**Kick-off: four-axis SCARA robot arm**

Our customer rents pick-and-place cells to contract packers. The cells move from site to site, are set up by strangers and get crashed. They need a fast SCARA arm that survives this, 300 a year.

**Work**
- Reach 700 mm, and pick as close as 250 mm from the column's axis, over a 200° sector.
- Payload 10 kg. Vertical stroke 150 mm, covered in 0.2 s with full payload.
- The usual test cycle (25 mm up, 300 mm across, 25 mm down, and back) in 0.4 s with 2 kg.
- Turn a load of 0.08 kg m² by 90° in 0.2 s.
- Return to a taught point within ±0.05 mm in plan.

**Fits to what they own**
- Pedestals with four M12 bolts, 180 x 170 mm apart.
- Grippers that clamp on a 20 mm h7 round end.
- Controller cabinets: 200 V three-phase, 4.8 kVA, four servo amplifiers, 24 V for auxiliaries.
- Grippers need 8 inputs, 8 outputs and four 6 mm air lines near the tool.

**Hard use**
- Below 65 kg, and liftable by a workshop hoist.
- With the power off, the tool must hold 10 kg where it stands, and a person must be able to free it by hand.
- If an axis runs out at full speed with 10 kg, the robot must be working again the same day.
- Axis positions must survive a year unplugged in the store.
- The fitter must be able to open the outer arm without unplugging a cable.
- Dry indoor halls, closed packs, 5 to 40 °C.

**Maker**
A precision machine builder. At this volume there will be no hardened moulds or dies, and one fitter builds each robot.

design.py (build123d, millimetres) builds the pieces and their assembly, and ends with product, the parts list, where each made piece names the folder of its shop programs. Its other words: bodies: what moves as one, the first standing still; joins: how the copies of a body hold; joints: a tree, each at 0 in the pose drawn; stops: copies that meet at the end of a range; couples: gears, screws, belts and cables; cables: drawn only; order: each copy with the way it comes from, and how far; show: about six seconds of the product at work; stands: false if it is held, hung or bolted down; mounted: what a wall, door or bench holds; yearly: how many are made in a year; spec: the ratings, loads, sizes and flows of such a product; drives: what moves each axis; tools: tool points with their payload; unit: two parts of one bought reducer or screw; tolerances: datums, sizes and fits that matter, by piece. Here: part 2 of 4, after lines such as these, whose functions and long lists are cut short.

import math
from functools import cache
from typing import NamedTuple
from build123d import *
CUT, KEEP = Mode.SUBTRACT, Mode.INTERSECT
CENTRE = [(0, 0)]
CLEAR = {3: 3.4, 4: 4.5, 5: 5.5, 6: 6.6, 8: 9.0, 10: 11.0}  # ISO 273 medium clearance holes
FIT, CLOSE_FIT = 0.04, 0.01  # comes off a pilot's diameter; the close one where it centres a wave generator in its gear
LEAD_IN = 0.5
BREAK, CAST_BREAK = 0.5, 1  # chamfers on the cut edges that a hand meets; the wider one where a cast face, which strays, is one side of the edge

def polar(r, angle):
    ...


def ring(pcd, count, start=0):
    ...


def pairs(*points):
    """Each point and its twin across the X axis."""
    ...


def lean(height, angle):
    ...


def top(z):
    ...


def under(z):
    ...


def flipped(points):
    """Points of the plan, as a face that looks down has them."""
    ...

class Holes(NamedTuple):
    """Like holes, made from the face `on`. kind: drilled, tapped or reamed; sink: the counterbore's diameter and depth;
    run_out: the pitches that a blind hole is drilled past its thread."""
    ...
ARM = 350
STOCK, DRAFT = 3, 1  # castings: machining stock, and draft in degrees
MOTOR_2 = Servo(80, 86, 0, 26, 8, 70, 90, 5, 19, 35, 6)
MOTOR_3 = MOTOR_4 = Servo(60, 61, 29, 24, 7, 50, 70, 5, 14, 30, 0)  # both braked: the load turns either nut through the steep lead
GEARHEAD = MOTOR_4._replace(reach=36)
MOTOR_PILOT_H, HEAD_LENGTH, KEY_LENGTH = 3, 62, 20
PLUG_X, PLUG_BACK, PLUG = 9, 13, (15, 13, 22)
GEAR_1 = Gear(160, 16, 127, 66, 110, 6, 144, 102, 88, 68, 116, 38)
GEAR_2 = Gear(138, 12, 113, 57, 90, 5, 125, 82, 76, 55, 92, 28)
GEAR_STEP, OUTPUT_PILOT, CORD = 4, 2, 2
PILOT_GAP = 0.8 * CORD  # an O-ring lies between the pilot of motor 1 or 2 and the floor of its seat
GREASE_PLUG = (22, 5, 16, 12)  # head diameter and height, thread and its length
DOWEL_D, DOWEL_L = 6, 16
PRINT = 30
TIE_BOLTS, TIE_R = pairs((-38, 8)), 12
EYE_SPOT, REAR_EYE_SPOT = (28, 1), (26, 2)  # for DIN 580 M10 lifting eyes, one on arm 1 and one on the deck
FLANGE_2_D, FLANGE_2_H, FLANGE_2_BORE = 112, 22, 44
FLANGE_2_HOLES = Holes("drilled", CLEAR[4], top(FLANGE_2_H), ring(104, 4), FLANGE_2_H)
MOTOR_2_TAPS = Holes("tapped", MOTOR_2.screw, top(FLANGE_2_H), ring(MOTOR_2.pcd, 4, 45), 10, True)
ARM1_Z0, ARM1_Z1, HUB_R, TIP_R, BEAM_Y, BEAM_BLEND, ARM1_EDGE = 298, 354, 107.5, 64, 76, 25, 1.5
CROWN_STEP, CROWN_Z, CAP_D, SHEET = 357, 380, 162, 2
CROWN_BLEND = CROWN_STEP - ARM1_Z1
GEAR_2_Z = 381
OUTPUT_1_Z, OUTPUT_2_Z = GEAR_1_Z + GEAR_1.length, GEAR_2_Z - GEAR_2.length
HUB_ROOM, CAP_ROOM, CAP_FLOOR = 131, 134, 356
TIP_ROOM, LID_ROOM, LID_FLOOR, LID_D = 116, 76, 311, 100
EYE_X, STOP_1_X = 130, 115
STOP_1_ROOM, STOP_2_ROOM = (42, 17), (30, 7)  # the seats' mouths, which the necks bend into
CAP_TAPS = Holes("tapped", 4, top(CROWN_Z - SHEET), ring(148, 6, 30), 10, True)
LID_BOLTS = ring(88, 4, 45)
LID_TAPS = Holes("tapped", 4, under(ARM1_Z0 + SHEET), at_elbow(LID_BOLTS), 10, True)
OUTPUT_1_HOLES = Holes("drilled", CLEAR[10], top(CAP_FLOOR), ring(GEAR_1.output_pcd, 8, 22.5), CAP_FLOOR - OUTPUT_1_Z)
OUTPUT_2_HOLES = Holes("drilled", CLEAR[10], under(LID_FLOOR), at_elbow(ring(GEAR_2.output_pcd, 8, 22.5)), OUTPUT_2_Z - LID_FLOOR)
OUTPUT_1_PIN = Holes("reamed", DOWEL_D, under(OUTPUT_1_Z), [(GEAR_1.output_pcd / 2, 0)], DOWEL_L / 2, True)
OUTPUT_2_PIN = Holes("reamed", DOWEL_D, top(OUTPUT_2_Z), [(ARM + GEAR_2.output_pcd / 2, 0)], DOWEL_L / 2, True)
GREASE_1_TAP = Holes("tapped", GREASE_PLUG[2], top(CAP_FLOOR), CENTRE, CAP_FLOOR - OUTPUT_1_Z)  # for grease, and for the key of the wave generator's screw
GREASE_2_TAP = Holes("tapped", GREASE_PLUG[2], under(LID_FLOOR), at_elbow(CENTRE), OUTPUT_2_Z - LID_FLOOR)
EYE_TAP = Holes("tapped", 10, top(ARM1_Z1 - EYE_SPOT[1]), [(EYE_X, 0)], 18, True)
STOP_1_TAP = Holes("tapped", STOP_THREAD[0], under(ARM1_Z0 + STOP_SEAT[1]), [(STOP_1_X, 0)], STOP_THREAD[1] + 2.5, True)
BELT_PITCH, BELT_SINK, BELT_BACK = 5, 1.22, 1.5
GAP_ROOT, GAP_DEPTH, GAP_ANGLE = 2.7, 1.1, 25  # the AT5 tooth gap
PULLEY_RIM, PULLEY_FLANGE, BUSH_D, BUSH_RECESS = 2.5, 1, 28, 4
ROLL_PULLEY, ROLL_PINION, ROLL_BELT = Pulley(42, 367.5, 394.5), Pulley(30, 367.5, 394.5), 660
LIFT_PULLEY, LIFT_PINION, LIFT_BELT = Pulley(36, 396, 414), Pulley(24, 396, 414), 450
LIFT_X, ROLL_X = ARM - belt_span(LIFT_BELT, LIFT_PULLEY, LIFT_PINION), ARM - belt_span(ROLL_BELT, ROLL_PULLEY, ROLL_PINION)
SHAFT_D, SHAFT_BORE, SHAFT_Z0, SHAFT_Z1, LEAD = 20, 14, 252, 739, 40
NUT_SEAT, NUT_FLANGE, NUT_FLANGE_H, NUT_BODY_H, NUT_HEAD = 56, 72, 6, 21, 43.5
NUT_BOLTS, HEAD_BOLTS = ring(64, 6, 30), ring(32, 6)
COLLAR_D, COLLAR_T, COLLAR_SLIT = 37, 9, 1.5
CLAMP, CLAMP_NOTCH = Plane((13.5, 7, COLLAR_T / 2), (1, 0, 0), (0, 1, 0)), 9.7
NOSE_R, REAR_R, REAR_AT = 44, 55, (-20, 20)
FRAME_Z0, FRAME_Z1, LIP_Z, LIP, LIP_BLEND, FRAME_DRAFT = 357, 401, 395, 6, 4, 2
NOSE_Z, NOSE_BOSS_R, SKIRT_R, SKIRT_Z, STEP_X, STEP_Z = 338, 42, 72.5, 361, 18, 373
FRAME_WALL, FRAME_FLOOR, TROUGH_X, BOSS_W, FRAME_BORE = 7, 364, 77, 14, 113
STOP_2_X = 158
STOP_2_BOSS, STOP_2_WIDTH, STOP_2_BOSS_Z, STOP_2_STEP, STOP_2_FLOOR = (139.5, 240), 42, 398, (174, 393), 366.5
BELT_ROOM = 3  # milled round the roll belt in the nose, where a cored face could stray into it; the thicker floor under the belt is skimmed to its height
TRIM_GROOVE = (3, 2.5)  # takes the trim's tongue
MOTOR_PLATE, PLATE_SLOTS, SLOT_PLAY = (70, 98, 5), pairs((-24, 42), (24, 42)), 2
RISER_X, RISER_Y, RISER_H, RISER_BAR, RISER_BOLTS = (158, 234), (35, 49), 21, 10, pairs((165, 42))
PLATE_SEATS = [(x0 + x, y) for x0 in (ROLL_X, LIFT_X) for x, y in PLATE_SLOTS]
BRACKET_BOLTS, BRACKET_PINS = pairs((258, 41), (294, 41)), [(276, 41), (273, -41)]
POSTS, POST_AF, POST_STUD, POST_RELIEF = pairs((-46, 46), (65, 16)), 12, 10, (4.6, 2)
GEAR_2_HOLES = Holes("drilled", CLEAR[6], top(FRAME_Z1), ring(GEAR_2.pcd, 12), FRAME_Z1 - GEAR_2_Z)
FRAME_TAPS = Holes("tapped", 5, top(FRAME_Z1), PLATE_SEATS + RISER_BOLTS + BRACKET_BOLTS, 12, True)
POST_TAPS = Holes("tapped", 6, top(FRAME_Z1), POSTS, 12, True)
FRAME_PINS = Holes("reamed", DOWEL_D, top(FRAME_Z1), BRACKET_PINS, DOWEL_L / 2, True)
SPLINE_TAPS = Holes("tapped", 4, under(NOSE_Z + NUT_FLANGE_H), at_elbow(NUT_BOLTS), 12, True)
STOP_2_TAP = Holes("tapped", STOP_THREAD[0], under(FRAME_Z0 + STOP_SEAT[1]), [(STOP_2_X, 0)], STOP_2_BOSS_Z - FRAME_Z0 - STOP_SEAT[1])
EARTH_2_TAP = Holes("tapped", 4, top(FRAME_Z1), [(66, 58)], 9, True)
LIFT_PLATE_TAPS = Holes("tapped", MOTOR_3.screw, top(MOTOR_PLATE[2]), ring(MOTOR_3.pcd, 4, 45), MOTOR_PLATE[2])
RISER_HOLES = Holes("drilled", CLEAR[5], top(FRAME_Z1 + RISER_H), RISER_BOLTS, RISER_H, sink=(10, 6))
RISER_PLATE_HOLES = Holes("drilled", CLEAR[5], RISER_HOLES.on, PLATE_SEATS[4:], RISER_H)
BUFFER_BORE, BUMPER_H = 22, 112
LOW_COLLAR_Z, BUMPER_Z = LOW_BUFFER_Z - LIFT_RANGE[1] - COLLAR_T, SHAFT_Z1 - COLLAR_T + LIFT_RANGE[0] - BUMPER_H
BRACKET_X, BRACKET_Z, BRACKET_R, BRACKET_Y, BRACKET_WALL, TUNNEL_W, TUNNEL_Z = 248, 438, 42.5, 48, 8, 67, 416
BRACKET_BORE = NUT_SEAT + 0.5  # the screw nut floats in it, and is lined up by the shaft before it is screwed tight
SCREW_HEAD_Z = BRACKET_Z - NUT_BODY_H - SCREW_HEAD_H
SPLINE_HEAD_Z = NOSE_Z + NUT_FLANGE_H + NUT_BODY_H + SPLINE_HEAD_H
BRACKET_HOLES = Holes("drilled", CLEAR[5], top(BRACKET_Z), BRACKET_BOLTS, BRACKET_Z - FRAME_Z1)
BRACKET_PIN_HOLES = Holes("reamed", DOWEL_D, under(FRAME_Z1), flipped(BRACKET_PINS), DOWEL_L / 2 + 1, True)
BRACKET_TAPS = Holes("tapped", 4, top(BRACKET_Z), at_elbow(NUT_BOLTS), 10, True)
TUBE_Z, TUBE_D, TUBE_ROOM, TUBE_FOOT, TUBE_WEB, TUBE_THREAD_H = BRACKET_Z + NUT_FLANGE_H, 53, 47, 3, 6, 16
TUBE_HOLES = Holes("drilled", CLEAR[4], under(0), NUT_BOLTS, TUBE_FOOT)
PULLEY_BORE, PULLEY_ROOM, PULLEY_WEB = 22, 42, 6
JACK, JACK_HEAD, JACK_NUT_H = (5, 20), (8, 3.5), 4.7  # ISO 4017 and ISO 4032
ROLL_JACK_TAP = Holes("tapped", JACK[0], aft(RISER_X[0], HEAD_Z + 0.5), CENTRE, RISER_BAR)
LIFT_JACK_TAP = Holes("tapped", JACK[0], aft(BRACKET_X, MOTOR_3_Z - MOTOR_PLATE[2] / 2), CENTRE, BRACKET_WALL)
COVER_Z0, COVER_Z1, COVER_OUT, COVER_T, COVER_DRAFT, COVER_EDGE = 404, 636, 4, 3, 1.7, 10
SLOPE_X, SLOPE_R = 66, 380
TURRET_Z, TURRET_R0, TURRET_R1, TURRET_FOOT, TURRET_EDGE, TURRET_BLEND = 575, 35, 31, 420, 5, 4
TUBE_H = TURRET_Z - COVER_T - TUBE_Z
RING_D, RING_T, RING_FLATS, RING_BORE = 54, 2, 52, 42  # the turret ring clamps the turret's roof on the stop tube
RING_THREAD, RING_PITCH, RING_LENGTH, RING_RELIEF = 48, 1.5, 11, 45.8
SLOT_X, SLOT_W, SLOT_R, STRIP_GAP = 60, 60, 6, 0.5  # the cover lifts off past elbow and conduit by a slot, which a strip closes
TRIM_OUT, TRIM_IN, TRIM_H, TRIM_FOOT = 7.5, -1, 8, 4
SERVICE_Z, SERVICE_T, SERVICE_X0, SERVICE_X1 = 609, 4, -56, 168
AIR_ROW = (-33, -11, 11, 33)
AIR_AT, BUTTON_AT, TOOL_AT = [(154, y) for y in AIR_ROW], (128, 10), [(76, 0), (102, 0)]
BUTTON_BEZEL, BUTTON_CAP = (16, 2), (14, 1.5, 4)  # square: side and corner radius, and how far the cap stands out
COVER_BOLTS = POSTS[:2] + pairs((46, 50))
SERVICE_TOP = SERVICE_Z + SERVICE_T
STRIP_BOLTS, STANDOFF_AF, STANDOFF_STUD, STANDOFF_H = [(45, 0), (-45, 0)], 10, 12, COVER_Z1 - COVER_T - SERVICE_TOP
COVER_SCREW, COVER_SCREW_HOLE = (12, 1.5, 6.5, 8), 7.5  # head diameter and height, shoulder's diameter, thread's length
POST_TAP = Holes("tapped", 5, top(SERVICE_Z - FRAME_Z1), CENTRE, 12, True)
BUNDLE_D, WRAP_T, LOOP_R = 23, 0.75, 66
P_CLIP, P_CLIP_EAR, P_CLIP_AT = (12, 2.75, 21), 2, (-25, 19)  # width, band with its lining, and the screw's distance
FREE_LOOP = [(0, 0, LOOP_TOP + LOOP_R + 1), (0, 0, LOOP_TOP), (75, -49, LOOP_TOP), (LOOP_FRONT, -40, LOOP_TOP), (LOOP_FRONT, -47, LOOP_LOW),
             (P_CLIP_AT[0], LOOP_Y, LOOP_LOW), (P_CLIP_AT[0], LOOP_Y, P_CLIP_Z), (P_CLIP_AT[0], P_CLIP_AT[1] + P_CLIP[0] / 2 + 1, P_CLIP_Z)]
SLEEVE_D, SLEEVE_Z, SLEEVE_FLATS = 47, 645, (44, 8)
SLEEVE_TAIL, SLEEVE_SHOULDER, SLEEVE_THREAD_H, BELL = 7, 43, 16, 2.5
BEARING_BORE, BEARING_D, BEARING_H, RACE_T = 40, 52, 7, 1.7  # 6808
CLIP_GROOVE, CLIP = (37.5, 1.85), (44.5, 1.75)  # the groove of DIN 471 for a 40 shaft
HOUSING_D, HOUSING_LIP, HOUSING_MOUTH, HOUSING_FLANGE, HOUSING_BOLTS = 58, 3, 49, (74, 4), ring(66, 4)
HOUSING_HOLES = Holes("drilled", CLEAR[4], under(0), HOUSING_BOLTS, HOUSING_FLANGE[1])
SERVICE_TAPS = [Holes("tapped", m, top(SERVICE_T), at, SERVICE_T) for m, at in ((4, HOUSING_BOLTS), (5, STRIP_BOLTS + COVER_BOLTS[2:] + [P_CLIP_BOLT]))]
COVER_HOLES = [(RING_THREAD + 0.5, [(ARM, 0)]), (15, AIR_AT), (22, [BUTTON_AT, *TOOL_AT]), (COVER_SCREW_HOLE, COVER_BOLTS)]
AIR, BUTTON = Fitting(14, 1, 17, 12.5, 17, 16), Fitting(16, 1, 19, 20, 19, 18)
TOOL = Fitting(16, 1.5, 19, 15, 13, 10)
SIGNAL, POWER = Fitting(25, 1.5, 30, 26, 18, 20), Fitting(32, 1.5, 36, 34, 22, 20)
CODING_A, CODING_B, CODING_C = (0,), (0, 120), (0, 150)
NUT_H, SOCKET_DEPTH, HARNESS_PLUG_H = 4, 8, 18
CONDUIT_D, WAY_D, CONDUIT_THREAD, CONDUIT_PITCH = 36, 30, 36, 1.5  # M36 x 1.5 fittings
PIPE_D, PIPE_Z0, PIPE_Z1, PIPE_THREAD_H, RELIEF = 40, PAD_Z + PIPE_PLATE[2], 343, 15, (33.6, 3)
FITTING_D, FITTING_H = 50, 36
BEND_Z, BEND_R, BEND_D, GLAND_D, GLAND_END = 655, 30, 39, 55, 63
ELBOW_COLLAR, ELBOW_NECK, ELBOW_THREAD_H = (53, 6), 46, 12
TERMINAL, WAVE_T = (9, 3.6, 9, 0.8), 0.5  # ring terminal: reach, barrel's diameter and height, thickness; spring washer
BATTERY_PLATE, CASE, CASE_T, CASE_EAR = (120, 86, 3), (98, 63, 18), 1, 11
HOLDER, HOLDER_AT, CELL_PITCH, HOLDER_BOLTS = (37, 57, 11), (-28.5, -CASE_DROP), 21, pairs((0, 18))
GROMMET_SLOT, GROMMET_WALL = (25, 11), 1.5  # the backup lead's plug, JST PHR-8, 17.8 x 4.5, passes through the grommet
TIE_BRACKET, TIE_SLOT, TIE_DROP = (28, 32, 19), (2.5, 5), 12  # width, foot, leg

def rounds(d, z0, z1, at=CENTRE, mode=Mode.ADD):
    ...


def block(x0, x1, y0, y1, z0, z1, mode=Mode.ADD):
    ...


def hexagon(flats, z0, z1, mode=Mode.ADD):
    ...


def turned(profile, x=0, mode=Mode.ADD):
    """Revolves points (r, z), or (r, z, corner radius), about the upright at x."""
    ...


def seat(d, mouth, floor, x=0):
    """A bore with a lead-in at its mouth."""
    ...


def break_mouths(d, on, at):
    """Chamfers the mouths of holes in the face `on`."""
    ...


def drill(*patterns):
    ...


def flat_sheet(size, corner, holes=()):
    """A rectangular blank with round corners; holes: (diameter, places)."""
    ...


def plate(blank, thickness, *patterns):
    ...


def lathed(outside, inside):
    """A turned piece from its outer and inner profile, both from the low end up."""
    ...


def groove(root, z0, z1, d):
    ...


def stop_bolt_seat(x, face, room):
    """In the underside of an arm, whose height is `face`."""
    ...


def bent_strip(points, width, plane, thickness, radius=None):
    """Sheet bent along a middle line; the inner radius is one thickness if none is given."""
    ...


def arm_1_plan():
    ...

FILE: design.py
@cache
def make_arm_1():
    with BuildPart() as blend:
        extrude(Pos(0, 0, ARM1_Z1 - ARM1_EDGE) * arm_1_plan(), ARM1_EDGE + CROWN_BLEND, dir=(0, 0, 1))
        rounds(2 * (HUB_R + CROWN_BLEND), ARM1_Z0, CROWN_Z, mode=KEEP)
        with Locations((0, 0, CROWN_STEP)):
            Torus(HUB_R + CROWN_BLEND, CROWN_BLEND, mode=CUT)
    with BuildPart() as p:
        extrude(Pos(0, 0, ARM1_Z0) * arm_1_plan(), ARM1_Z1 - ARM1_Z0, dir=(0, 0, 1))
        chamfer(p.faces().sort_by(Axis.Z)[-1].edges(), ARM1_EDGE)
        turned([(0, ARM1_Z0), (HUB_R, ARM1_Z0), (HUB_R, CROWN_STEP), (HUB_R - (CROWN_Z - CROWN_STEP), CROWN_Z), (0, CROWN_Z)])
        add(blend.part)
        chamfer(p.faces().sort_by(Axis.Z)[0].edges(), BREAK)
        seat(HUB_ROOM, ARM1_Z0, OUTPUT_1_Z - OUTPUT_PILOT)
        seat(GEAR_1.output, OUTPUT_1_Z - OUTPUT_PILOT, OUTPUT_1_Z)
        rounds(CAP_ROOM, CAP_FLOOR, CROWN_Z, mode=CUT)
        seat(CAP_D + 1, CROWN_Z, CROWN_Z - SHEET)
        seat(TIP_ROOM, ARM1_Z1, OUTPUT_2_Z + OUTPUT_PILOT, ARM)
        seat(GEAR_2.output, OUTPUT_2_Z + OUTPUT_PILOT, OUTPUT_2_Z, ARM)
        rounds(LID_ROOM, ARM1_Z0, LID_FLOOR, [(ARM, 0)], CUT)
        seat(LID_D + 1, ARM1_Z0, ARM1_Z0 + SHEET, ARM)
        seat(EYE_SPOT[0], ARM1_Z1, ARM1_Z1 - EYE_SPOT[1], EYE_X)
        stop_bolt_seat(STOP_1_X, ARM1_Z0, STOP_1_ROOM)
        break_mouths(STOP_1_ROOM[0], under(ARM1_Z0), STOP_1_TAP.at)
        drill(OUTPUT_1_HOLES, OUTPUT_2_HOLES, OUTPUT_1_PIN, OUTPUT_2_PIN, GREASE_1_TAP, GREASE_2_TAP, CAP_TAPS, LID_TAPS, EYE_TAP, STOP_1_TAP)
    return p.part


def round_blank(d, hole, at):
    with BuildSketch() as s:
        Circle(d / 2)
        with Locations(*at):
            Circle(hole / 2, mode=CUT)
    return s.sketch


def shoulder_cap_blank():
    return round_blank(CAP_D, CLEAR[4], CAP_TAPS.at)


def make_shoulder_cap():
    return plate(shoulder_cap_blank(), SHEET)


def elbow_lid_blank():
    return round_blank(LID_D, CLEAR[4], LID_BOLTS)


def make_elbow_lid():
    return plate(elbow_lid_blank(), SHEET)


# Arm 2

def arm_2_plan(grow, z):
    """The outline of arm 2, `grow` outside the frame's wall, at height z."""
    (cx, cy), nose_r, rear_r = REAR_AT, NOSE_R + grow, REAR_R + grow
    side = 90 - math.degrees(math.atan2(cy, ARM - cx) + math.asin((REAR_R - NOSE_R) / math.hypot(cy, ARM - cx)))
    (nx, ny), (rx, ry) = polar(nose_r, side), polar(rear_r, side)
    nose, rear, back = pairs((ARM + nx, ny)), pairs((cx + rx, cy + ry)), pairs((cx - rear_r, cy))
    with BuildSketch(top(z), mode=Mode.PRIVATE) as s:
        with BuildLine():
            ThreePointArc(nose[1], (ARM + nose_r, 0), nose[0])
            Line(nose[0], rear[0])
            RadiusArc(rear[0], back[0], -rear_r)
            Line(*back)
            RadiusArc(back[1], rear[1], -rear_r)
            Line(rear[1], nose[1])
        make_face()
    return s.sketch


def trough_plan():
    """The room for belts and pulleys, with a boss at the wall for each screw and dowel"""
    spans = [(x, x, y) for x, y in PLATE_SEATS[:2] + PLATE_SEATS[6:] if y > 0]
    spans += [(PLATE_SEATS[2][0], PLATE_SEATS[4][0], PLATE_SEATS[0][1]), (BRACKET_BOLTS[0][0], BRACKET_BOLTS[2][0], BRACKET_BOLTS[0][1])]
    with BuildSketch() as s:
        add(arm_2_plan(-FRAME_WALL, 0))
        with Locations((TROUGH_X, 0)):
            Rectangle(ARM, ARM, align=(Align.MAX, Align.CENTER), mode=CUT)
        for x0, x1, y in spans:
            x0 = min(x0, TROUGH_X) if x0 - BOSS_W < TROUGH_X else x0
            with Locations(*pairs(((x0 + x1) / 2, y - BOSS_W / 2 + 1 + 20))):
                Rectangle(x1 - x0 + BOSS_W, 40, mode=CUT)
        corners = [v for v in s.vertices() if v.X < ARM - 1]
        fillet([v for v in corners if v.X < BRACKET_BOLTS[2][0]], 3)
    return s.sketch


@cache
def frame_core():
    """The trough, with a print that runs on above the rim."""
    high, (rear, front), (step_x, step_z), floor = FRAME_Z1 + STOCK, STOP_2_BOSS, STOP_2_STEP, STOP_2_FLOOR
    with BuildPart() as boss:
        block(TROUGH_X, ARM, -REAR_R, REAR_R, FRAME_FLOOR, floor)
        with BuildSketch(top(floor)):
            with Locations(((rear + front) / 2, 0)):
                RectangleRounded(front - rear, STOP_2_WIDTH, 4)
        extrude(amount=STOP_2_BOSS_Z - floor, taper=1.5)
        fillet(boss.faces().filter_by(Plane.XY).sort_by(Axis.Z)[1].inner_wires()[0].edges(), 2)
        with BuildSketch(Plane.XZ):
            Polygon((rear - 2.5, FRAME_FLOOR), (rear - 0.5, floor + 2), (rear - 0.5, high), (0, high), (0, FRAME_FLOOR), align=None)
            Polygon((step_x - 1, high), (step_x, step_z), (front, FRAME_FLOOR), (ARM, FRAME_FLOOR), (ARM, high), align=None)
        extrude(amount=REAR_R, both=True, mode=CUT)
    with BuildPart() as p:
        extrude(Pos(0, 0, high) * trough_plan(), high - FRAME_FLOOR, dir=(0, 0, -1), taper=1.5)
        fillet(p.faces().sort_by(Axis.Z)[0].edges(), 1.8)
        extrude(split(arm_2_plan(2 - FRAME_WALL, high), Plane.YZ.offset(TROUGH_X - 2), mode=Mode.PRIVATE), PRINT, dir=(0, 0, 1), taper=3)
        add(boss.part, mode=CUT)
    return p.part


@cache
def frame_casting():
    high, wall_z = FRAME_Z1 + STOCK, LIP_Z
    with BuildPart() as p:
        extrude(arm_2_plan(0, wall_z), FRAME_Z0 - wall_z, taper=FRAME_DRAFT)
        with BuildSketch(Plane.XZ):
            Polygon((STEP_X, STEP_Z), (-ARM, STEP_Z), (-ARM, FRAME_Z0), (STEP_X + 2, FRAME_Z0), align=None)
        extrude(amount=ARM, both=True, mode=CUT)
        turned([(0, STEP_Z), (SKIRT_R, STEP_Z), (SKIRT_R - lean(STEP_Z - SKIRT_Z, FRAME_DRAFT), SKIRT_Z), (0, SKIRT_Z)])
        turned([(0, FRAME_Z0), (NOSE_BOSS_R, FRAME_Z0), (NOSE_BOSS_R - lean(FRAME_Z0 - NOSE_Z, FRAME_DRAFT), NOSE_Z, 2), (0, NOSE_Z)], ARM)
        extrude(arm_2_plan(LIP, high), wall_z - high, taper=DRAFT)
        fillet(p.faces().filter_by(Plane.XY).sort_by(Axis.Z)[-2].inner_wires()[0].edges(), LIP_BLEND)
        add(frame_core(), mode=CUT)
        pocket, bore = GEAR_2.flange / 2 - STOCK, FRAME_BORE / 2 - STOCK
        turned([(0, high), (bore - 1, high), (bore, GEAR_2_Z - STOCK), (pocket - 1, GEAR_2_Z - STOCK, 3), (pocket, FRAME_Z0), (0, FRAME_Z0)], mode=CUT)
        turned([(0, FRAME_FLOOR), (NUT_SEAT / 2 - STOCK - 1, FRAME_FLOOR), (NUT_SEAT / 2 - STOCK, NOSE_Z), (0, NOSE_Z)], ARM, CUT)
    return p.part


def trim_tongue():
    return arm_2_plan(TRIM_GROOVE[0], FRAME_Z1) - arm_2_plan(0, FRAME_Z1)


def belt_way():
    """The roll belt's outline with its room, from the nut bracket's rear round the nose"""
    r, slant = ROLL_PULLEY.d / 2 + BELT_BACK + BELT_ROOM, math.degrees(math.asin((ROLL_PULLEY.d - ROLL_PINION.d) / 2 / (ARM - ROLL_X)))
    x, y = polar(r, 90 + slant)
    nose, rear = pairs((ARM + x, y)), pairs((BRACKET_X, y - lean(ARM + x - BRACKET_X, slant)))
    with BuildSketch(top(STOP_2_FLOOR), mode=Mode.PRIVATE) as s:
        with BuildLine():
            ThreePointArc(nose[1], (ARM + r, 0), nose[0])
            Polyline(nose[0], *rear, nose[1])
        make_face()
    return s.sketch


@cache
def make_arm_2_frame():
    with BuildPart() as p:
        add(frame_casting())
        block(-ARM, 2 * ARM, -ARM, ARM, NOSE_Z, FRAME_Z1, KEEP)
        rounds(GEAR_2.flange + 1, FRAME_Z0, GEAR_2_Z - 6, mode=CUT)
        seat(GEAR_2.flange, GEAR_2_Z - 6, GEAR_2_Z)
        rounds(FRAME_BORE, GEAR_2_Z, FRAME_Z1, mode=CUT)
        rounds(NUT_FLANGE + 1, NOSE_Z, NOSE_Z + NUT_FLANGE_H, [(ARM, 0)], CUT)
        seat(NUT_SEAT, NOSE_Z + NUT_FLANGE_H, FRAME_FLOOR + 1, ARM)
        extrude(trim_tongue(), TRIM_GROOVE[1], dir=(0, 0, -1), mode=CUT)
        extrude(belt_way(), FRAME_Z1 - STOP_2_FLOOR, dir=(0, 0, 1), mode=CUT)
        stop_bolt_seat(STOP_2_X, FRAME_Z0, STOP_2_ROOM)
        drill(GEAR_2_HOLES, FRAME_TAPS, POST_TAPS, FRAME_PINS, SPLINE_TAPS, STOP_2_TAP, EARTH_2_TAP)
    return p.part


def flange_2_profile():
    r, h, gear, motor = FLANGE_2_D / 2, FLANGE_2_H, GEAR_2.pilot / 2, MOTOR_2.pilot / 2
    low, high = GEAR_2.pilot_length + 0.5, h - MOTOR_PILOT_H - PILOT_GAP
    inside = [(gear + LEAD_IN, 0), (gear, LEAD_IN), (gear, low), (FLANGE_2_BORE / 2, low), (FLANGE_2_BORE / 2, high), (motor, high), (motor, h - LEAD_IN), (motor + LEAD_IN, h)]
    return [(r - LEAD_IN, 0), (r, LEAD_IN), (r, h - LEAD_IN), (r - LEAD_IN, h)], inside


def make_motor_flange_2():
    with BuildPart() as p:
        lathed(*flange_2_profile())
        drill(FLANGE_2_HOLES, MOTOR_2_TAPS)
    return p.part


def bracket_plan():
    with BuildSketch() as s:
        with BuildLine():
            corner = BRACKET_BOLTS[2][0] + BOSS_W / 2
            Polyline((ARM, BRACKET_R), (corner, BRACKET_Y - 2), (BRACKET_X, BRACKET_Y), (BRACKET_X, -BRACKET_Y), (corner, 2 - BRACKET_Y), (ARM, -BRACKET_R))
            ThreePointArc((ARM, -BRACKET_R), (ARM + BRACKET_R, 0), (ARM, BRACKET_R))
        make_face()
        fillet(s.vertices().group_by(Axis.X)[0], 3)
    return s.sketch


def bracket_window():
    with BuildSketch() as s:
        with Locations(((BRACKET_X + ARM - NUT_FLANGE / 2) / 2, 0)):
            RectangleRounded(ARM - NUT_FLANGE / 2 - BRACKET_X - 2 * BRACKET_WALL, TUNNEL_W - 7, 10)
    return s.sketch


def make_nut_bracket():
    """A bridge over both belts, which carries the screw nut."""
    with BuildPart() as p:
        extrude(Pos(0, 0, FRAME_Z1) * bracket_plan(), BRACKET_Z - FRAME_Z1, dir=(0, 0, 1))
        with BuildSketch(top(FRAME_Z1)):
            SlotCenterPoint((BRACKET_X, 0), (ARM, 0), TUNNEL_W)
        extrude(amount=TUNNEL_Z - FRAME_Z1, mode=CUT)
        extrude(Pos(0, 0, TUNNEL_Z) * bracket_window(), BRACKET_Z - TUNNEL_Z, mode=CUT)
        seat(BRACKET_BORE, BRACKET_Z, TUNNEL_Z, ARM)
        drill(BRACKET_HOLES, BRACKET_PIN_HOLES, BRACKET_TAPS, LIFT_JACK_TAP)
    return p.part


def stop_tube_profile(thread=RING_THREAD):
    h, floor = TUBE_H, BUMPER_Z - TUBE_Z
    outside = [(NUT_FLANGE / 2, 0), (NUT_FLANGE / 2, TUBE_FOOT), (TUBE_D / 2, TUBE_FOOT), (TUBE_D / 2, h - LEAD_IN), (TUBE_D / 2 - LEAD_IN, h)]
    return outside, [(TUBE_ROOM / 2, 0), (TUBE_ROOM / 2, floor - TUBE_WEB), (BUFFER_BORE / 2, floor - TUBE_WEB), (BUFFER_BORE / 2, floor),
                     (RING_BORE / 2, floor), (RING_BORE / 2, h - TUBE_THREAD_H), (thread / 2, h - TUBE_THREAD_H), (thread / 2, h)]


def make_stop_tube():
    """Stands on the screw nut's bearing, clear of the nut. It carries the cover's turret, and the bumper, which the end collar follows down its bore."""
    with BuildPart() as p:
        lathed(*stop_tube_profile())
        drill(TUBE_HOLES)
    return p.part


def turret_ring_profile():
    r, thread = RING_D / 2, RING_THREAD / 2
    outside = [(thread - 1, -RING_LENGTH), (thread, 1 - RING_LENGTH), (thread, 0), (r, 0), (r, RING_T - 1), (r - 1, RING_T)]
    return outside, [(RING_BORE / 2, -RING_LENGTH), (RING_BORE / 2, RING_T)]


def make_turret_ring():
    with BuildPart() as p:
        lathed(*turret_ring_profile())
        groove(RING_RELIEF, -RELIEF[1], 0, RING_THREAD)
        block(-RING_FLATS / 2, RING_FLATS / 2, -RING_D, RING_D, -RING_LENGTH, RING_T, KEEP)
    return p.part


def motor_plate_blank(bore, holes=()):
    with BuildSketch() as s:
        add(flat_sheet(MOTOR_PLATE, 3, [(bore, CENTRE), *holes]))
        with Locations(*PLATE_SLOTS):
            SlotCenterToCenter(2 * SLOT_PLAY, CLEAR[5], mode=CUT)
    return s.sketch


def make_lift_motor_plate():
    return plate(motor_plate_blank(MOTOR_3.pilot), MOTOR_PLATE[2], LIFT_PLATE_TAPS)


def make_roll_motor_plate():
    return plate(motor_plate_blank(MOTOR_4.pilot, [(CLEAR[5], LIFT_PLATE_TAPS.at)]), MOTOR_PLATE[2])


def riser_plan():
    (x0, x1), (inner, outer) = RISER_X, RISER_Y
    with BuildSketch() as s:
        with Locations((x0, 0)):
            RectangleRounded(x1 - x0, 2 * outer, 3, align=(Align.MIN, Align.CENTER))
        with Locations((x0 + RISER_BAR, 0)):
            RectangleRounded(2 * (x1 - x0), 2 * inner, 10, align=(Align.MIN, Align.CENTER), mode=CUT)
    return s.sketch


def make_motor_riser():
    """The lift motor's plate slides on its two rails, and its crossbar takes the roll belt's jack bolt."""
    with BuildPart() as p:
        extrude(Pos(0, 0, FRAME_Z1) * riser_plan(), RISER_H, dir=(0, 0, 1))
        drill(RISER_HOLES, RISER_PLATE_HOLES, ROLL_JACK_TAP)
    return p.part


def toothed(pulley):
    """The section of an AT5 pulley; the small radii of its teeth are left out"""
    with BuildSketch(mode=Mode.PRIVATE) as s:
        Circle(pulley.d / 2)
        mouth = GAP_ROOT / 2 + lean(2 * GAP_DEPTH, GAP_ANGLE)
        with PolarLocations(pulley.d / 2, pulley.teeth):
            Polygon((-GAP_DEPTH, -GAP_ROOT / 2), (GAP_DEPTH, -mouth), (GAP_DEPTH, mouth), (-GAP_DEPTH, GAP_ROOT / 2), align=None, mode=CUT)
    return Pos(0, 0, pulley.z0) * s.sketch


def nut_pulley_bore(pulley, head, web):
    """It sits on the nut's head, whose face is at `head`, by a web (+ above, - below) that the screws pass. The pinion's flanges guide the belt."""
    mouth, end = (pulley.z0, pulley.z1) if web > 0 else (pulley.z1, pulley.z0)
    inside = [(NUT_HEAD / 2 + LEAD_IN, mouth), (NUT_HEAD / 2, mouth + math.copysign(LEAD_IN, web)), (NUT_HEAD / 2, head), (PULLEY_BORE / 2, head),
              (PULLEY_BORE / 2, head + web), (PULLEY_ROOM / 2, head + web), (PULLEY_ROOM / 2, end)]
    return inside if web > 0 else inside[::-1]


def nut_pulley_holes(head, web):
    return Holes("drilled", CLEAR[4], top(max(head, head + web)), HEAD_BOLTS, abs(web))


def nut_pulley(pulley, head, web):
    with BuildPart() as p:
        extrude(toothed(pulley), pulley.z1 - pulley.z0)
        turned([(0, pulley.z0), *nut_pulley_bore(pulley, head, web), (0, pulley.z1)], mode=CUT)
        drill(nut_pulley_holes(head, web))
    return p.part


def make_spline_nut_pulley():
    return nut_pulley(ROLL_PULLEY, SPLINE_HEAD_Z, PULLEY_WEB)


def make_screw_nut_pulley():
    return nut_pulley(LIFT_PULLEY, SCREW_HEAD_Z, -PULLEY_WEB)


def stop_collar_profile():
    r, bore, c = COLLAR_D / 2, SHAFT_D / 2, LEAD_IN
    return [(r - c, 0), (r, c), (r, COLLAR_T - c), (r - c, COLLAR_T)], [(bore + c, 0), (bore, c), (bore, COLLAR_T - c), (bore + c, COLLAR_T)]


def make_stop_collar():
    with BuildPart() as p:
        lathed(*stop_collar_profile())
        block(0, COLLAR_D, -COLLAR_SLIT / 2, COLLAR_SLIT / 2, 0, COLLAR_T, CUT)
        block(CLAMP_NOTCH, COLLAR_D, CLAMP.origin.Y, COLLAR_D, 0, COLLAR_T, CUT)
        with Locations(CLAMP):
            rounds(CLEAR[4], -CLAMP.origin.Y, 0, mode=CUT)
            rounds(4, -COLLAR_D, 0, mode=CUT)
    return p.part


def make_end_collar():
    """The stop collar's shape, with a thread for its bore."""
    return make_stop_collar()

def make_post():
    r, root, width = POST_TAPS.d / 2, POST_RELIEF[0] / 2, POST_RELIEF[1]
    with BuildPart() as p:
        hexagon(POST_AF, 0, SERVICE_Z - FRAME_Z1)
        turned([(0, 0), (root, 0), (root, -width), (r, -width), (r, r - root - POST_STUD), (root, -POST_STUD), (0, -POST_STUD)])
        drill(POST_TAP)
    return p.part


def service_panel_blank():
    (_, rear_y), (front_x, front_y) = COVER_BOLTS[0], COVER_BOLTS[2]
    holes = [(AIR, AIR_AT), (TOOL, TOOL_AT), (BUTTON, [BUTTON_AT])]
    with BuildSketch() as s:
        half = [(SERVICE_X0, rear_y + 8), (front_x + 10, front_y + 8), (SERVICE_X1, AIR_ROW[-1] + 12)]
        Polygon(*flipped(half), *half[::-1], align=None)
        fillet(s.vertices(), 9)
        for d, at in [(f.thread + 0.4, at) for f, at in holes] + [(CLEAR[5], POSTS), (HOUSING_MOUTH, CENTRE)]:
            with Locations(*at):
                Circle(d / 2, mode=CUT)
    return s.sketch


def make_service_panel():
    return plate(service_panel_blank(), SERVICE_T, *SERVICE_TAPS)


def sleeve_profile(thread=CONDUIT_THREAD):
    """Its smooth bore reaches through the service panel and ends in a bell mouth."""
    journal, shoulder, h, way = (BEARING_BORE + CLOSE_FIT) / 2, 2 * BEARING_H, SLEEVE_Z - SERVICE_TOP, WAY_D / 2
    outside = [(journal - LEAD_IN, -SLEEVE_TAIL), (journal, LEAD_IN - SLEEVE_TAIL), (journal, shoulder), (SLEEVE_SHOULDER / 2, shoulder), (SLEEVE_SHOULDER / 2, shoulder + 1),
               (SLEEVE_D / 2, shoulder + 1), (SLEEVE_D / 2, h - LEAD_IN), (SLEEVE_D / 2 - LEAD_IN, h)]
    floor = h - SLEEVE_THREAD_H
    return outside, [(way + BELL, -SLEEVE_TAIL), (way + BELL / 3, BELL / 2 - SLEEVE_TAIL), (way, 2 * BELL - SLEEVE_TAIL), (way, floor - 2), (thread / 2, floor), (thread / 2, h)]


def make_swivel_sleeve():
    """A spanner holds it by its flats while the elbow is screwed in."""
    flats, deep = SLEEVE_FLATS
    with BuildPart() as p:
        lathed(*sleeve_profile())
        groove(CLIP_GROOVE[0], -CLIP_GROOVE[1], 0, BEARING_BORE)
        for side in (1, -1):
            with Locations((0, side * (flats + SLEEVE_D) / 2, SLEEVE_Z - SERVICE_TOP)):
                Box(SLEEVE_D, SLEEVE_D, 2 * deep, mode=CUT)
    return p.part


def housing_profile():
    """The bearings' outer rings lie between its lip and the service panel."""
    (flange, t), r, lip = HOUSING_FLANGE, BEARING_D / 2, 2 * BEARING_H + 0.1
    outside = [(flange / 2, 0), (flange / 2, t), (HOUSING_D / 2, t), (HOUSING_D / 2, lip + HOUSING_LIP)]
    return outside, [(r + LEAD_IN, 0), (r, LEAD_IN), (r, lip), (HOUSING_MOUTH / 2, lip), (HOUSING_MOUTH / 2, lip + HOUSING_LIP)]


def make_swivel_housing():
    with BuildPart() as p:
        lathed(*housing_profile())
        drill(HOUSING_HOLES)
    return p.part


@cache
def cover_body(wall=0, low=COVER_Z0):
    """The cover as a solid, or with `wall` the room in it."""
    high, radius = COVER_Z1 - wall, SLOPE_R - wall
    with BuildPart() as p:
        extrude(arm_2_plan(COVER_OUT - wall + lean(COVER_Z0 - low, COVER_DRAFT), low), high + 10 - low, taper=COVER_DRAFT)
        with BuildSketch(Plane.XZ):
            with BuildLine():
                end = Vector(SLOPE_X, high - radius) + Vector(polar(radius, 15))
                Polyline(end, (-ARM, end.Y), (-ARM, high), (SLOPE_X, high))
                RadiusArc((SLOPE_X, high), end, radius)
            make_face()
        extrude(amount=ARM, both=True, mode=KEEP)
        fillet([e for e in p.edges() if e.bounding_box().min.Z > low + 1], COVER_EDGE - wall)
        turned([(0, TURRET_FOOT), (TURRET_R0 - wall, TURRET_FOOT), (TURRET_R1 - wall, TURRET_Z - wall, TURRET_EDGE - wall), (0, TURRET_Z - wall)], ARM)
        fillet(p.edges(Select.NEW), TURRET_BLEND + wall)
    return p.part


def cover_slot():
    with BuildSketch(mode=Mode.PRIVATE) as s:
        with Locations((SLOT_X, 0)):
            RectangleRounded(ARM / 2, SLOT_W, SLOT_R, align=(Align.MAX, Align.CENTER))
    return s.sketch


@cache
def make_cover():
    """Screwed down on four standoffs, clamped at the turret, and held all round its rim by the trim."""
    with BuildPart() as p:
        add(cover_body())
        add(cover_body(COVER_T, COVER_Z0 - 1), mode=CUT)
        for d, at in COVER_HOLES:
            rounds(d, TURRET_Z - 10, COVER_Z1 + 1, at, CUT)
        extrude(Pos(0, 0, FRAME_Z1) * cover_slot(), SLEEVE_Z - FRAME_Z1, mode=CUT)
    return p.part


def strip_line():
    """The middle of the cover's wall, from the slot's end over the rear edge down to the rim."""
    x, z = REAR_AT[0] - REAR_R - COVER_OUT + COVER_T / 2, COVER_Z1 - COVER_T / 2
    return [(SLOT_X - STRIP_GAP, z), (x + lean(z - COVER_Z0, COVER_DRAFT), z), (x, COVER_Z0)]


def make_cover_strip():
    """Closes the cover's slot, flush, and stays on the service panel when the cover is lifted."""
    with BuildPart() as p:
        bent_strip(strip_line(), SLOT_W - 2 * STRIP_GAP, Plane.XZ, COVER_T, COVER_EDGE - COVER_T)
        fillet(p.edges().filter_by(Axis.Z).group_by(Axis.X)[-1], SLOT_R - STRIP_GAP)
        rounds(HOUSING_MOUTH, SERVICE_TOP, SLEEVE_Z, mode=CUT)
        rounds(COVER_SCREW_HOLE, SERVICE_TOP, SLEEVE_Z, STRIP_BOLTS, CUT)
    return p.part


# Standard parts

HEAD_D, SOCKET = {3: 5.5, 4: 7, 5: 8.5, 6: 10, 8: 13, 10: 16}, {3: 2.5, 4: 3, 5: 4, 6: 5, 8: 6, 10: 8}
BUTTON_SOCKET = {3: 2, 4: 2.5}
CELL_D, CELL_L = 14.5, 50.5


@cache
def make_cap_screw(m, length):
    with BuildPart() as p:
        turned([(0, -length), (0.4 * m, -length), (m / 2, 0.1 * m - length), (m / 2, 0), (HEAD_D[m] / 2, 0), (HEAD_D[m] / 2, 0.9 * m), (HEAD_D[m] / 2 - 0.1 * m, m), (0, m)])
        hexagon(SOCKET[m], 0.45 * m, m, CUT)
    return p.part


@cache
def make_button_screw(m, length):
    with BuildPart() as p:
        turned([(0, -length), (0.4 * m, -length), (m / 2, 0.1 * m - length), (m / 2, 0), (0.95 * m, 0), (0.95 * m, 0.08 * m), (0.72 * m, 0.4 * m, m), (0.4 * m, 0.55 * m), (0, 0.55 * m)])
        hexagon(BUTTON_SOCKET[m], 0.15 * m, m, CUT)
    return p.part


@cache
def make_ring(d, bore, height):
    with BuildPart() as p:
        rounds(d, 0, height)
        rounds(bore, 0, height, mode=CUT)
    return p.part


@cache
def make_nut(thread, flats, height):
    with BuildPart() as p:
        hexagon(flats, 0, height)
        rounds(thread, 0, height, mode=CUT)
    return p.part


def make_lock_nut():
    with BuildPart() as p:
        hexagon(7, 0, 3.2)
        turned([(0, 3.2), (3.3, 3.2), (2.8, 5), (0, 5)])
        rounds(4, 0, 5, mode=CUT)
    return p.part


@cache
def make_pin(d, length):
    with BuildPart() as p:
        rounds(d, 0, length)
        chamfer(p.edges().filter_by(GeomType.CIRCLE), 0.1 * d)
    return p.part


def make_diamond_pin():
    """Round where it is pressed in; its free half bears only across X."""
    shank, head, half = (DOWEL_D + FIT / 2) / 2, (DOWEL_D - FIT / 2) / 2, DOWEL_L / 2
    with BuildPart() as p:
        turned([(0, 0), (shank - LEAD_IN, 0), (shank, LEAD_IN), (shank, half), (head, half), (head, DOWEL_L - 1), (head - LEAD_IN, DOWEL_L), (0, DOWEL_L)])
        with BuildSketch(top(half)):
            Circle(DOWEL_D)
            Polygon((0.35 * DOWEL_D, 0), (0, 0.7 * DOWEL_D), (-0.35 * DOWEL_D, 0), (0, -0.7 * DOWEL_D), align=None, mode=CUT)
        extrude(amount=half, mode=CUT)
    return p.part


def make_o_ring(bore):
    with BuildPart() as p:
        Torus((bore + CORD) / 2, CORD / 2)
    return p.part


def pilot_seal(motor):
    """The bore of the O-ring that just fits into the seat of a motor's pilot."""
    return motor.pilot - 2 * CORD - 1


def key_slot(motor, mode):
    """The DIN 6885 key, or its seat, at +X of the shaft."""
    with BuildSketch(Plane((motor.shaft / 2 - 0.6 * motor.key, 0, 2 + KEY_LENGTH / 2 - motor.reach), (0, 0, 1), (1, 0, 0))) as s:
        SlotOverall(KEY_LENGTH, motor.key)
    extrude(s.sketch, motor.key, mode=mode)


def keyway_top(motor):
    return motor.shaft / 2 + 0.4 * motor.key + 0.3


def make_key(motor):
    with BuildPart() as p:
        key_slot(motor, Mode.ADD)
    return p.part


def make_grease_plug():
    (d, height, m, length), key = GREASE_PLUG, 8
    with BuildPart() as p:
        turned([(0, -length), (m / 2, -length), (m / 2, 0), (d / 2, 0), (d / 2, height, 1.5), (0, height)])
        hexagon(key, height - key, height, CUT)
    return p.part


def make_jack_bolt():
    (m, length), (flats, height) = JACK, JACK_HEAD
    with BuildPart() as p:
        turned([(0, -length), (0.4 * m, -length), (m / 2, 0.1 * m - length), (m / 2, 0), (0, 0)])
        hexagon(flats, 0, height)
    return p.part


def make_ring_terminal():
    """Its barrel stands upright at -X."""
    reach, barrel, height, t = TERMINAL
    with BuildPart() as p:
        rounds(8.5, 0, t)
        block(-reach, 0, -barrel / 2 + 0.2, barrel / 2 - 0.2, 0, t)
        rounds(barrel, 0, height, [(-reach, 0)])
        rounds(4.3, 0, t, mode=CUT)
    return p.part


def make_cover_standoff():
    with BuildPart() as p:
        hexagon(STANDOFF_AF, 0, STANDOFF_H)
        rounds(POST_TAP.d, -STANDOFF_STUD, 0)
        rounds(POST_TAP.d, STANDOFF_H - POST_TAP.depth, STANDOFF_H, mode=CUT)
    return p.part


def make_cover_screw():
    """Its shoulder seats on the standoff, so the wide head can't crush the cover."""
    (head, height, shoulder, length), r = COVER_SCREW, POST_TAP.d / 2
    with BuildPart() as p:
        turned([(0, -COVER_T - length), (r, -COVER_T - length), (r, -COVER_T), (shoulder / 2, -COVER_T), (shoulder / 2, 0), (head / 2, 0), (head / 2, height, 1), (0, height)])
        hexagon(3, height - 3, height, CUT)
    return p.part


def make_swivel_ring(inner):
    """One ring of a 6808 bearing; the balls go with the inner one."""
    pitch, ball = (BEARING_BORE + BEARING_D) / 4, 1.75
    low, high = (BEARING_BORE / 2, BEARING_BORE / 2 + RACE_T) if inner else (BEARING_D / 2 - RACE_T, BEARING_D / 2)
    with BuildPart() as p:
        turned([(low, 0), (high, 0), (high, BEARING_H), (low, BEARING_H)])
        with Locations((0, 0, BEARING_H / 2)):
            Torus(pitch, ball) if inner else Torus(pitch, ball + FIT / 2, mode=CUT)
    return p.part


def make_retaining_ring():
    with BuildPart() as p:
        add(make_ring(CLIP[0], CLIP_GROOVE[0], CLIP[1]))
        block(0, CLIP[0], -2, 2, 0, CLIP[1], CUT)
    return p.part


def make_pinion(pulley, motor):
    """Flanged on both sides. Four screws, sunk in its lower face, draw the cones of its keyless bush to a press fit on the plain shaft."""
    low, high = pulley.z0 - PULLEY_FLANGE, pulley.z1 + PULLEY_FLANGE
    with BuildPart() as p:
        extrude(toothed(pulley), pulley.z1 - pulley.z0)
        rounds(pulley.d + 2 * PULLEY_RIM, low, pulley.z0)
        rounds(pulley.d + 2 * PULLEY_RIM, pulley.z1, high)
        rounds(BUSH_D, low, low + BUSH_RECESS, mode=CUT)
        rounds(HEAD_D[3], low + 1, low + BUSH_RECESS, ring((BUSH_D + motor.shaft) / 2, 4))
        rounds(motor.shaft - FIT, low, high, mode=CUT)
    return p.part


def make_cell():
    with BuildPart() as p:
        rounds(CELL_D, 0, CELL_L - 1.2)
        rounds(5.1, 0, CELL_L)
    return p.part


def cell_places():
    return [Pos(side * CELL_PITCH / 2, CELL_L / 2, 1.5 + CELL_D / 2) * Rot(90, 0, 0) for side in (1, -1)]


def make_cell_holder():
    w, h, high = HOLDER
    with BuildPart() as p:
        block(-w / 2, w / 2, -h / 2, h / 2, 0, high)
        with Locations(*cell_places()):
            rounds(CELL_D, 0, CELL_L, mode=CUT)
        rounds(6, 3, high, HOLDER_BOLTS, CUT)
        rounds(CLEAR[3], 0, high, HOLDER_BOLTS, CUT)
    return p.part


def make_grommet():
    wall, t = GROMMET_WALL, BATTERY_PLATE[2]
    with BuildPart() as p:
        for grow, z, height, mode in ((0, 0, t, Mode.ADD), (wall, -wall, wall, Mode.ADD), (wall, t, wall, Mode.ADD), (-wall, -wall, t + 2 * wall, CUT)):
            with BuildSketch(top(z)):
                SlotOverall(*[size + 2 * grow for size in GROMMET_SLOT])
            extrude(amount=height, mode=mode)
    return p.part


def make_cable_tie():
    half, band = TIE_BOLTS[0][1] - TIE_SLOT[0] / 2, 1.2
    with BuildPart() as p:
        for grow, mode in ((band, Mode.ADD), (0, CUT)):
            rounds(BUNDLE_D + 2 * grow, -1.8, 1.8, mode=mode)
            block(-TIE_R - SHEET - grow, 0, -half - grow, half + grow, -1.8, 1.8, mode)
        block(-TIE_R - SHEET - 5, -TIE_R - SHEET, -3, 3, -2.4, 2.4)
    return p.part


def make_harness_wrap():
    """Spiral wrap round the free loop; its turns are drawn closed"""
    with BuildPart() as p:
        with BuildLine() as middle:
            FilletPolyline(*FREE_LOOP, radius=LOOP_R)
        with BuildSketch(top(FREE_LOOP[0][2])):
            Circle(BUNDLE_D / 2 + WRAP_T)
            Circle(BUNDLE_D / 2, mode=CUT)
        sweep(path=middle.line)
    return p.part


def make_harness_clip():
    """A rubber-lined P-clip about the Y axis; its screw draws it shut on the wrap."""
    (width, band, reach), r = P_CLIP, BUNDLE_D / 2 + WRAP_T
    with BuildPart() as p:
        with BuildSketch(Plane.XZ):
            Circle(r + band)
            with Locations((0, r + band)):
                Rectangle(reach + width / 2, P_CLIP_EAR, align=(Align.MAX, Align.MAX))
            Circle(r - FIT / 2, mode=CUT)
        extrude(amount=width / 2, both=True)
        rounds(5.3, r, r + band, [(-reach, 0)], CUT)
    return p.part


def plug_nose(f, coding, mode=Mode.ADD, tight=0):
    """The keyed socket in the back of a rear connector, or the nose of its plug."""
    r = (f.thread - 5 - tight) / 2
    with BuildSketch(top(-f.behind)) as s:
        Circle(r)
        with Locations(*[Location(polar(r, angle), angle) for angle in coding]):
            Rectangle(3, 2 + tight, mode=CUT)
    extrude(s.sketch, SOCKET_DEPTH, mode=mode)


def make_harness_plug(f, coding=CODING_A):
    with BuildPart() as p:
        rounds(f.thread - 1, -f.behind - HARNESS_PLUG_H, -f.behind)
        plug_nose(f, coding, tight=-FIT / 2)
    return p.part


@cache
def make_fitting(f, bore, coding=CODING_A):
    """A panel fitting; the panel's face is z = 0."""
    with BuildPart() as p:
        rounds(f.thread, -f.behind, 0)
        hexagon(f.flats, 0, NUT_H)
        turned([(0, 0), (f.d / 2, 0), (f.d / 2, f.height - 0.8), (f.d / 2 - 0.8, f.height), (0, f.height)])
        if f is AIR:
            groove(f.d - 3, f.height - 3.5, f.height - 2, f.d)
            rounds(bore, -f.behind, f.height, mode=CUT)
        else:
            rounds(bore, f.height - 8, f.height, mode=CUT)
            rounds(1.2, f.height - 8, f.height - 2, ring(0.6 * bore, 8))
            with Locations(*[Rot(0, 0, angle) for angle in coding]):
                block(bore / 2 - 1, bore / 2 + 0.5, -1, 1, f.height - 8, f.height - 1)
        if f in (POWER, SIGNAL):
            plug_nose(f, coding, CUT)
    return p.part


def make_button_switch():
    side, corner = BUTTON_BEZEL
    with BuildPart() as p:
        rounds(BUTTON.thread, -BUTTON.behind, 0)
        rounds(BUTTON.d, 0, NUT_H)
        extrude(flat_sheet((side, side), corner), BUTTON.height)
        add(make_button_cap(), mode=CUT)
    return p.part


def make_button_cap():
    side, corner, proud = BUTTON_CAP
    with BuildPart() as p:
        extrude(Pos(0, 0, BUTTON.height - 8) * flat_sheet((side, side), corner), 8 + proud)
        fillet(p.faces().sort_by(Axis.Z)[-1].edges(), 1)
    return p.part


def gland_nut(d, z0, z1):
    """The ribbed nut that grips the conduit, with a plain ring behind it."""
    turned([(0, z0), (d / 2 - 2, z0), (d / 2, z0 + 2), (d / 2, z1 - 5, 3), (CONDUIT_D / 2 + 3, z1), (0, z1)])
    groove(d - 2, z0 + 7, z0 + 8.5, d)
    rounds(3, z0 + 14, z1, ring(d + 1, 24), CUT)


def make_conduit_fitting():
    """Its nut lets the conduit turn; it is drawn as one piece"""
    with BuildPart() as p:
        gland_nut(FITTING_D, 0, FITTING_H)
        rounds(CONDUIT_THREAD, 0, PIPE_THREAD_H + 2, mode=CUT)
        rounds(WAY_D, 0, FITTING_H, mode=CUT)
        rounds(CONDUIT_D + 0.5, PIPE_THREAD_H + 4, FITTING_H, mode=CUT)
    return p.part


def make_conduit_elbow():
    """Screwed into the swivel sleeve, whose thread it covers; the conduit leaves along +X."""
    (collar, collar_h), h, r = ELBOW_COLLAR, BEND_Z - SLEEVE_Z, CONDUIT_THREAD / 2
    with BuildPart() as p:
        turned([(WAY_D / 2, -ELBOW_THREAD_H), (r, -ELBOW_THREAD_H), (r, 0), (collar / 2, 0), (collar / 2, collar_h, 1.5), (ELBOW_NECK / 2, collar_h), (ELBOW_NECK / 2, h), (WAY_D / 2, h)])
        with BuildSketch(top(h)):
            Circle(BEND_D / 2)
            Circle(WAY_D / 2, mode=CUT)
        revolve(axis=Axis((BEND_R, 0, h), (0, 1, 0)), revolution_arc=90)
        with BuildPart(mode=Mode.PRIVATE) as nut:
            gland_nut(GLAND_D, BEND_R, GLAND_END)
            rounds(WAY_D, BEND_R, GLAND_END, mode=CUT)
            rounds(CONDUIT_D + 0.5, BEND_R + 10, GLAND_END, mode=CUT)
        add(Pos(0, 0, h + BEND_R) * Rot(0, 90, 0) * nut.part)
    return p.part


def make_edge_trim():
    """A rubber U that grips the cover's edge, with a tongue in the frame's groove; the cover squeezes its foot by a quarter."""
    floor = FRAME_Z1 + TRIM_FOOT
    with BuildPart() as p:
        extrude(arm_2_plan(TRIM_OUT, FRAME_Z1), TRIM_H)
        fillet(p.faces().sort_by(Axis.Z)[-1].edges(), 2.5)
        extrude(arm_2_plan(TRIM_IN, FRAME_Z1), TRIM_H, mode=CUT)
        extrude(arm_2_plan(COVER_OUT, floor) - arm_2_plan(COVER_OUT - COVER_T, floor), TRIM_H, mode=CUT)
        extrude(trim_tongue(), TRIM_GROOVE[1] - 0.3, dir=(0, 0, -1))
    return p.part


def make_v_ring():
    """Stretched onto gear 2; its lip presses on arm 1, whose top is z = 0."""
    r, stretch, press = GEAR_2.body / 2, 1.2, 0.3
    with BuildPart() as p:
        turned([(r - stretch, 4), (r + 2, 4), (r + 5, -press), (r + 6, 0.5), (r + 3.5, 4), (r + 6.5, 4), (r + 6.5, 10), (r - stretch, 10)])
    return p.part


def make_belt(big, small, span):
    """From the large pulley at the origin to the small one at -X. The belt is drawn to its tooth roots"""
    side = 90 + math.degrees(math.asin((big.d - small.d) / 2 / span))
    with BuildPart() as p:
        with BuildSketch(top(big.z0 + 1)):
            for grow, mode in ((BELT_BACK, Mode.ADD), (0, CUT)):
                r1, r2 = big.d / 2 + grow, small.d / 2 + grow
                (x1, y1), (x2, y2) = polar(r1, side), polar(r2, side)
                with BuildLine():
                    ThreePointArc((x1, -y1), (r1, 0), (x1, y1))
                    Line((x1, y1), (x2 - span, y2))
                    ThreePointArc((x2 - span, y2), (-span - r2, 0), (x2 - span, -y2))
                    Line((x2 - span, -y2), (x1, -y1))
                make_face(mode=mode)
        extrude(amount=big.z1 - big.z0 - 2)
    return p.part


# Servo motors: the mounting face is z = 0, the shaft points down and the plugs lie at +Y

BEARING_W, AIR_GAP = 8, 0.5


def motor_frame(m, z0, z1, relieved=True):
    with BuildSketch(top(z0)) as s:
        Rectangle(m.square, m.square)
        chamfer(s.vertices(), 0.05 * m.square)
        if relieved:
            with Locations(*ring(m.pcd + 10, 4, 45)):
                Circle(HEAD_D[m.screw] / 2 + 6, mode=CUT)
    extrude(s.sketch, z1 - z0)


def motor_socket(m, x, z, mode=Mode.ADD, tight=0):
    """A D-shaped socket, which takes its plug one way only."""
    with BuildSketch(Plane((x, m.square / 2, z), (1, 0, 0), (0, 1, 0))) as s:
        Trapezoid(10 - tight, 12 - tight, 80)
        fillet(s.vertices(), 1.5)
    extrude(s.sketch, 6, mode=mode)


def plug_places(m):
    """Power, then encoder."""
    return [Pos(-PLUG_X, m.square / 2, m.stator - PLUG_BACK), Pos(PLUG_X, m.square / 2, m.stator + m.brake + m.encoder - PLUG_BACK)]


def bearing_places(m):
    return [Pos(0, 0, 3), Pos(0, 0, m.stator - 3 - BEARING_W)]


def make_motor_bearing(m):
    return make_ring(2 * m.shaft, m.shaft + 0.02, BEARING_W)


@cache
def make_stator(m):
    with BuildPart() as p:
        motor_frame(m, 0, m.flange, False)
        motor_frame(m, m.flange, m.stator)
        rounds(m.pilot - (FIT if m.brake else CLOSE_FIT), -MOTOR_PILOT_H, 0)
        motor_socket(m, -PLUG_X, m.stator - PLUG_BACK)
        rounds(CLEAR[m.screw], 0, m.flange, ring(m.pcd, 4, 45), CUT)
        rounds(m.shaft + 1, -MOTOR_PILOT_H, m.stator, mode=CUT)
        rounds(2 * m.shaft, 3, m.stator - 3, mode=CUT)
        rounds(0.55 * m.square + 2 * AIR_GAP, 3 + BEARING_W, m.stator - 3 - BEARING_W, mode=CUT)
    return p.part


@cache
def make_rotor(m):
    """A keyed shaft also has an end tap."""
    with BuildPart() as p:
        rounds(m.shaft - FIT / 2, -m.reach, m.stator + m.brake + 6)
        chamfer(p.edges().filter_by(GeomType.CIRCLE), LEAD_IN)
        rounds(m.shaft + 4, 3.1 + BEARING_W, m.stator - 3.1 - BEARING_W)
        rounds(0.55 * m.square, 7 + BEARING_W, m.stator - 7 - BEARING_W)
        if m.brake:
            rounds(0.7 * m.square, m.stator + 8, m.stator + 12)
        if m.key:
            key_slot(m, CUT)
            rounds(6, -m.reach, 14 - m.reach, mode=CUT)
    return p.part


def make_brake(m):
    with BuildPart() as p:
        motor_frame(m, m.stator, m.stator + m.brake)
        rounds(m.shaft + 1, m.stator, m.stator + m.brake, mode=CUT)
        rounds(0.7 * m.square + 2, m.stator + 7.8, m.stator + 12.2, mode=CUT)
    return p.part


def make_encoder(m):
    low = m.stator + m.brake
    with BuildPart() as p:
        motor_frame(m, low, low + m.encoder)
        motor_socket(m, PLUG_X, low + m.encoder - PLUG_BACK)
        rounds(m.shaft + 1, low, low + 7, mode=CUT)
    return p.part


def make_motor_plug():
    w, deep, h = PLUG
    with BuildPart() as p:
        block(-w / 2, w / 2, 0, deep, -h / 2, h / 2)
        fillet(p.edges().filter_by(Axis.Z).group_by(Axis.Y)[-1], 3)
        motor_socket(MOTOR_4._replace(square=0), 0, 0, CUT, FIT)
    return p.part


def make_gearhead_case():
    m = MOTOR_4
    with BuildPart() as p:
        motor_frame(m, 0, 10, False)
        rounds(m.square - 2, 0, HEAD_LENGTH)
        motor_frame(m, HEAD_LENGTH - 14, HEAD_LENGTH, False)
        rounds(m.pilot - FIT, -MOTOR_PILOT_H, 0)
        rounds(m.pilot, HEAD_LENGTH - MOTOR_PILOT_H - 1, HEAD_LENGTH, mode=CUT)
        rounds(m.shaft + 0.04, -MOTOR_PILOT_H, 14, mode=CUT)
        rounds(m.shaft + 4, 14, HEAD_LENGTH, mode=CUT)
        rounds(45, 14, 44, mode=CUT)
        rounds(m.screw, 0, 10, LIFT_PLATE_TAPS.at, CUT)
        rounds(m.screw, HEAD_LENGTH - 12, HEAD_LENGTH, LIFT_PLATE_TAPS.at, CUT)
    return p.part


def make_gearhead_output():
    m = GEARHEAD
    with BuildPart() as p:
        rounds(m.shaft - FIT / 2, -m.reach, 20)
        chamfer(p.edges().filter_by(GeomType.CIRCLE), LEAD_IN)
        rounds(44, 14.1, 43.9)
        rounds(m.shaft + 1, HEAD_LENGTH - MOTOR_4.reach - 1, 44, mode=CUT)
    return p.part


# Strain wave gears: the flange's face on the motor's side is z = 0, the output is above

RACE_W, ROLLER, CUP_WALL, SEAL_GROOVE = 20, 5, 1, (2.7, 1.5)


def seal_groove(bore, z, way):
    (width, depth), r = SEAL_GROOVE, (bore + CORD) / 2
    turned([(r - width / 2, z), (r + width / 2, z), (r + width / 2, z + way * depth), (r - width / 2, z + way * depth)], mode=CUT)


def rollers(g, grow=0, mode=Mode.ADD):
    r, z, half = g.output / 2, g.length - RACE_W / 2 - 2, ROLLER - 1.5 + grow
    turned([(r - half, z), (r, z - half), (r + half, z), (r, z + half)], mode=mode)


def make_gear_housing(g):
    """Flange, circular spline and the bearing's outer race."""
    with BuildPart() as p:
        turned([(g.cup / 2 + 0.5, -g.pilot_length), ((g.pilot - CLOSE_FIT) / 2, -g.pilot_length), ((g.pilot - CLOSE_FIT) / 2, 0), ((g.flange - FIT) / 2, 0), ((g.flange - FIT) / 2, g.thick),
                (g.body / 2, g.thick), (g.body / 2, g.length - GEAR_STEP), (g.output / 2 + 0.02, g.length - GEAR_STEP),
                (g.output / 2 + 0.02, g.length - RACE_W), (g.cup / 2 + 0.5, g.length - RACE_W)])
        rollers(g, mode=CUT)
        seal_groove(g.seal, 0, 1)
        rounds(CLEAR[8] if g is GEAR_1 else 6, 0, g.thick, ring(g.pcd, 12), CUT)
        if g is GEAR_2:
            rounds(4, 0, 11, FLANGE_2_HOLES.at, CUT)
    return p.part


def make_crossed_rollers(g):
    with BuildPart() as p:
        rollers(g)
    return p.part


def make_flexspline(g):
    """The cup, on the output flange that is the bearing's inner race."""
    floor, r, hole = g.length - RACE_W - 0.2, (g.output - FIT) / 2, g.output_seal / 2 - 5
    with BuildPart() as p:
        turned([(g.cup / 2 - CUP_WALL, 1), (g.cup / 2, 1), (g.cup / 2, floor), (r, floor), (r, g.length - LEAD_IN), (r - LEAD_IN, g.length),
                (hole, g.length), (hole, floor - 2), (g.cup / 2 - CUP_WALL, floor - 2)])
        rollers(g, 0.03, CUT)
        seal_groove(g.output_seal, g.length, -1)
        rounds(10, g.length - 18, g.length, ring(g.output_pcd, 8, 22.5), CUT)
        rounds(DOWEL_D, g.length - DOWEL_L / 2, g.length, [(g.output_pcd / 2, 0)], CUT)
    return p.part


def make_wave_generator(g, m, tip):
    """`tip`: where the motor's shaft ends. Its Oldham hub takes up 0.06 mm between motor and gear; it is drawn as one piece"""
    with BuildPart() as p:
        rounds(g.cup - 2 * CUP_WALL - 0.1, 2, 14)
        rounds(34, tip - 23, tip + 5)
        rounds(m.shaft, tip - 23, tip, mode=CUT)
        block(0, keyway_top(m), -m.key / 2, m.key / 2, tip - 23, tip, CUT)
        rounds(CLEAR[6], tip, tip + 5, mode=CUT)
    return p.part
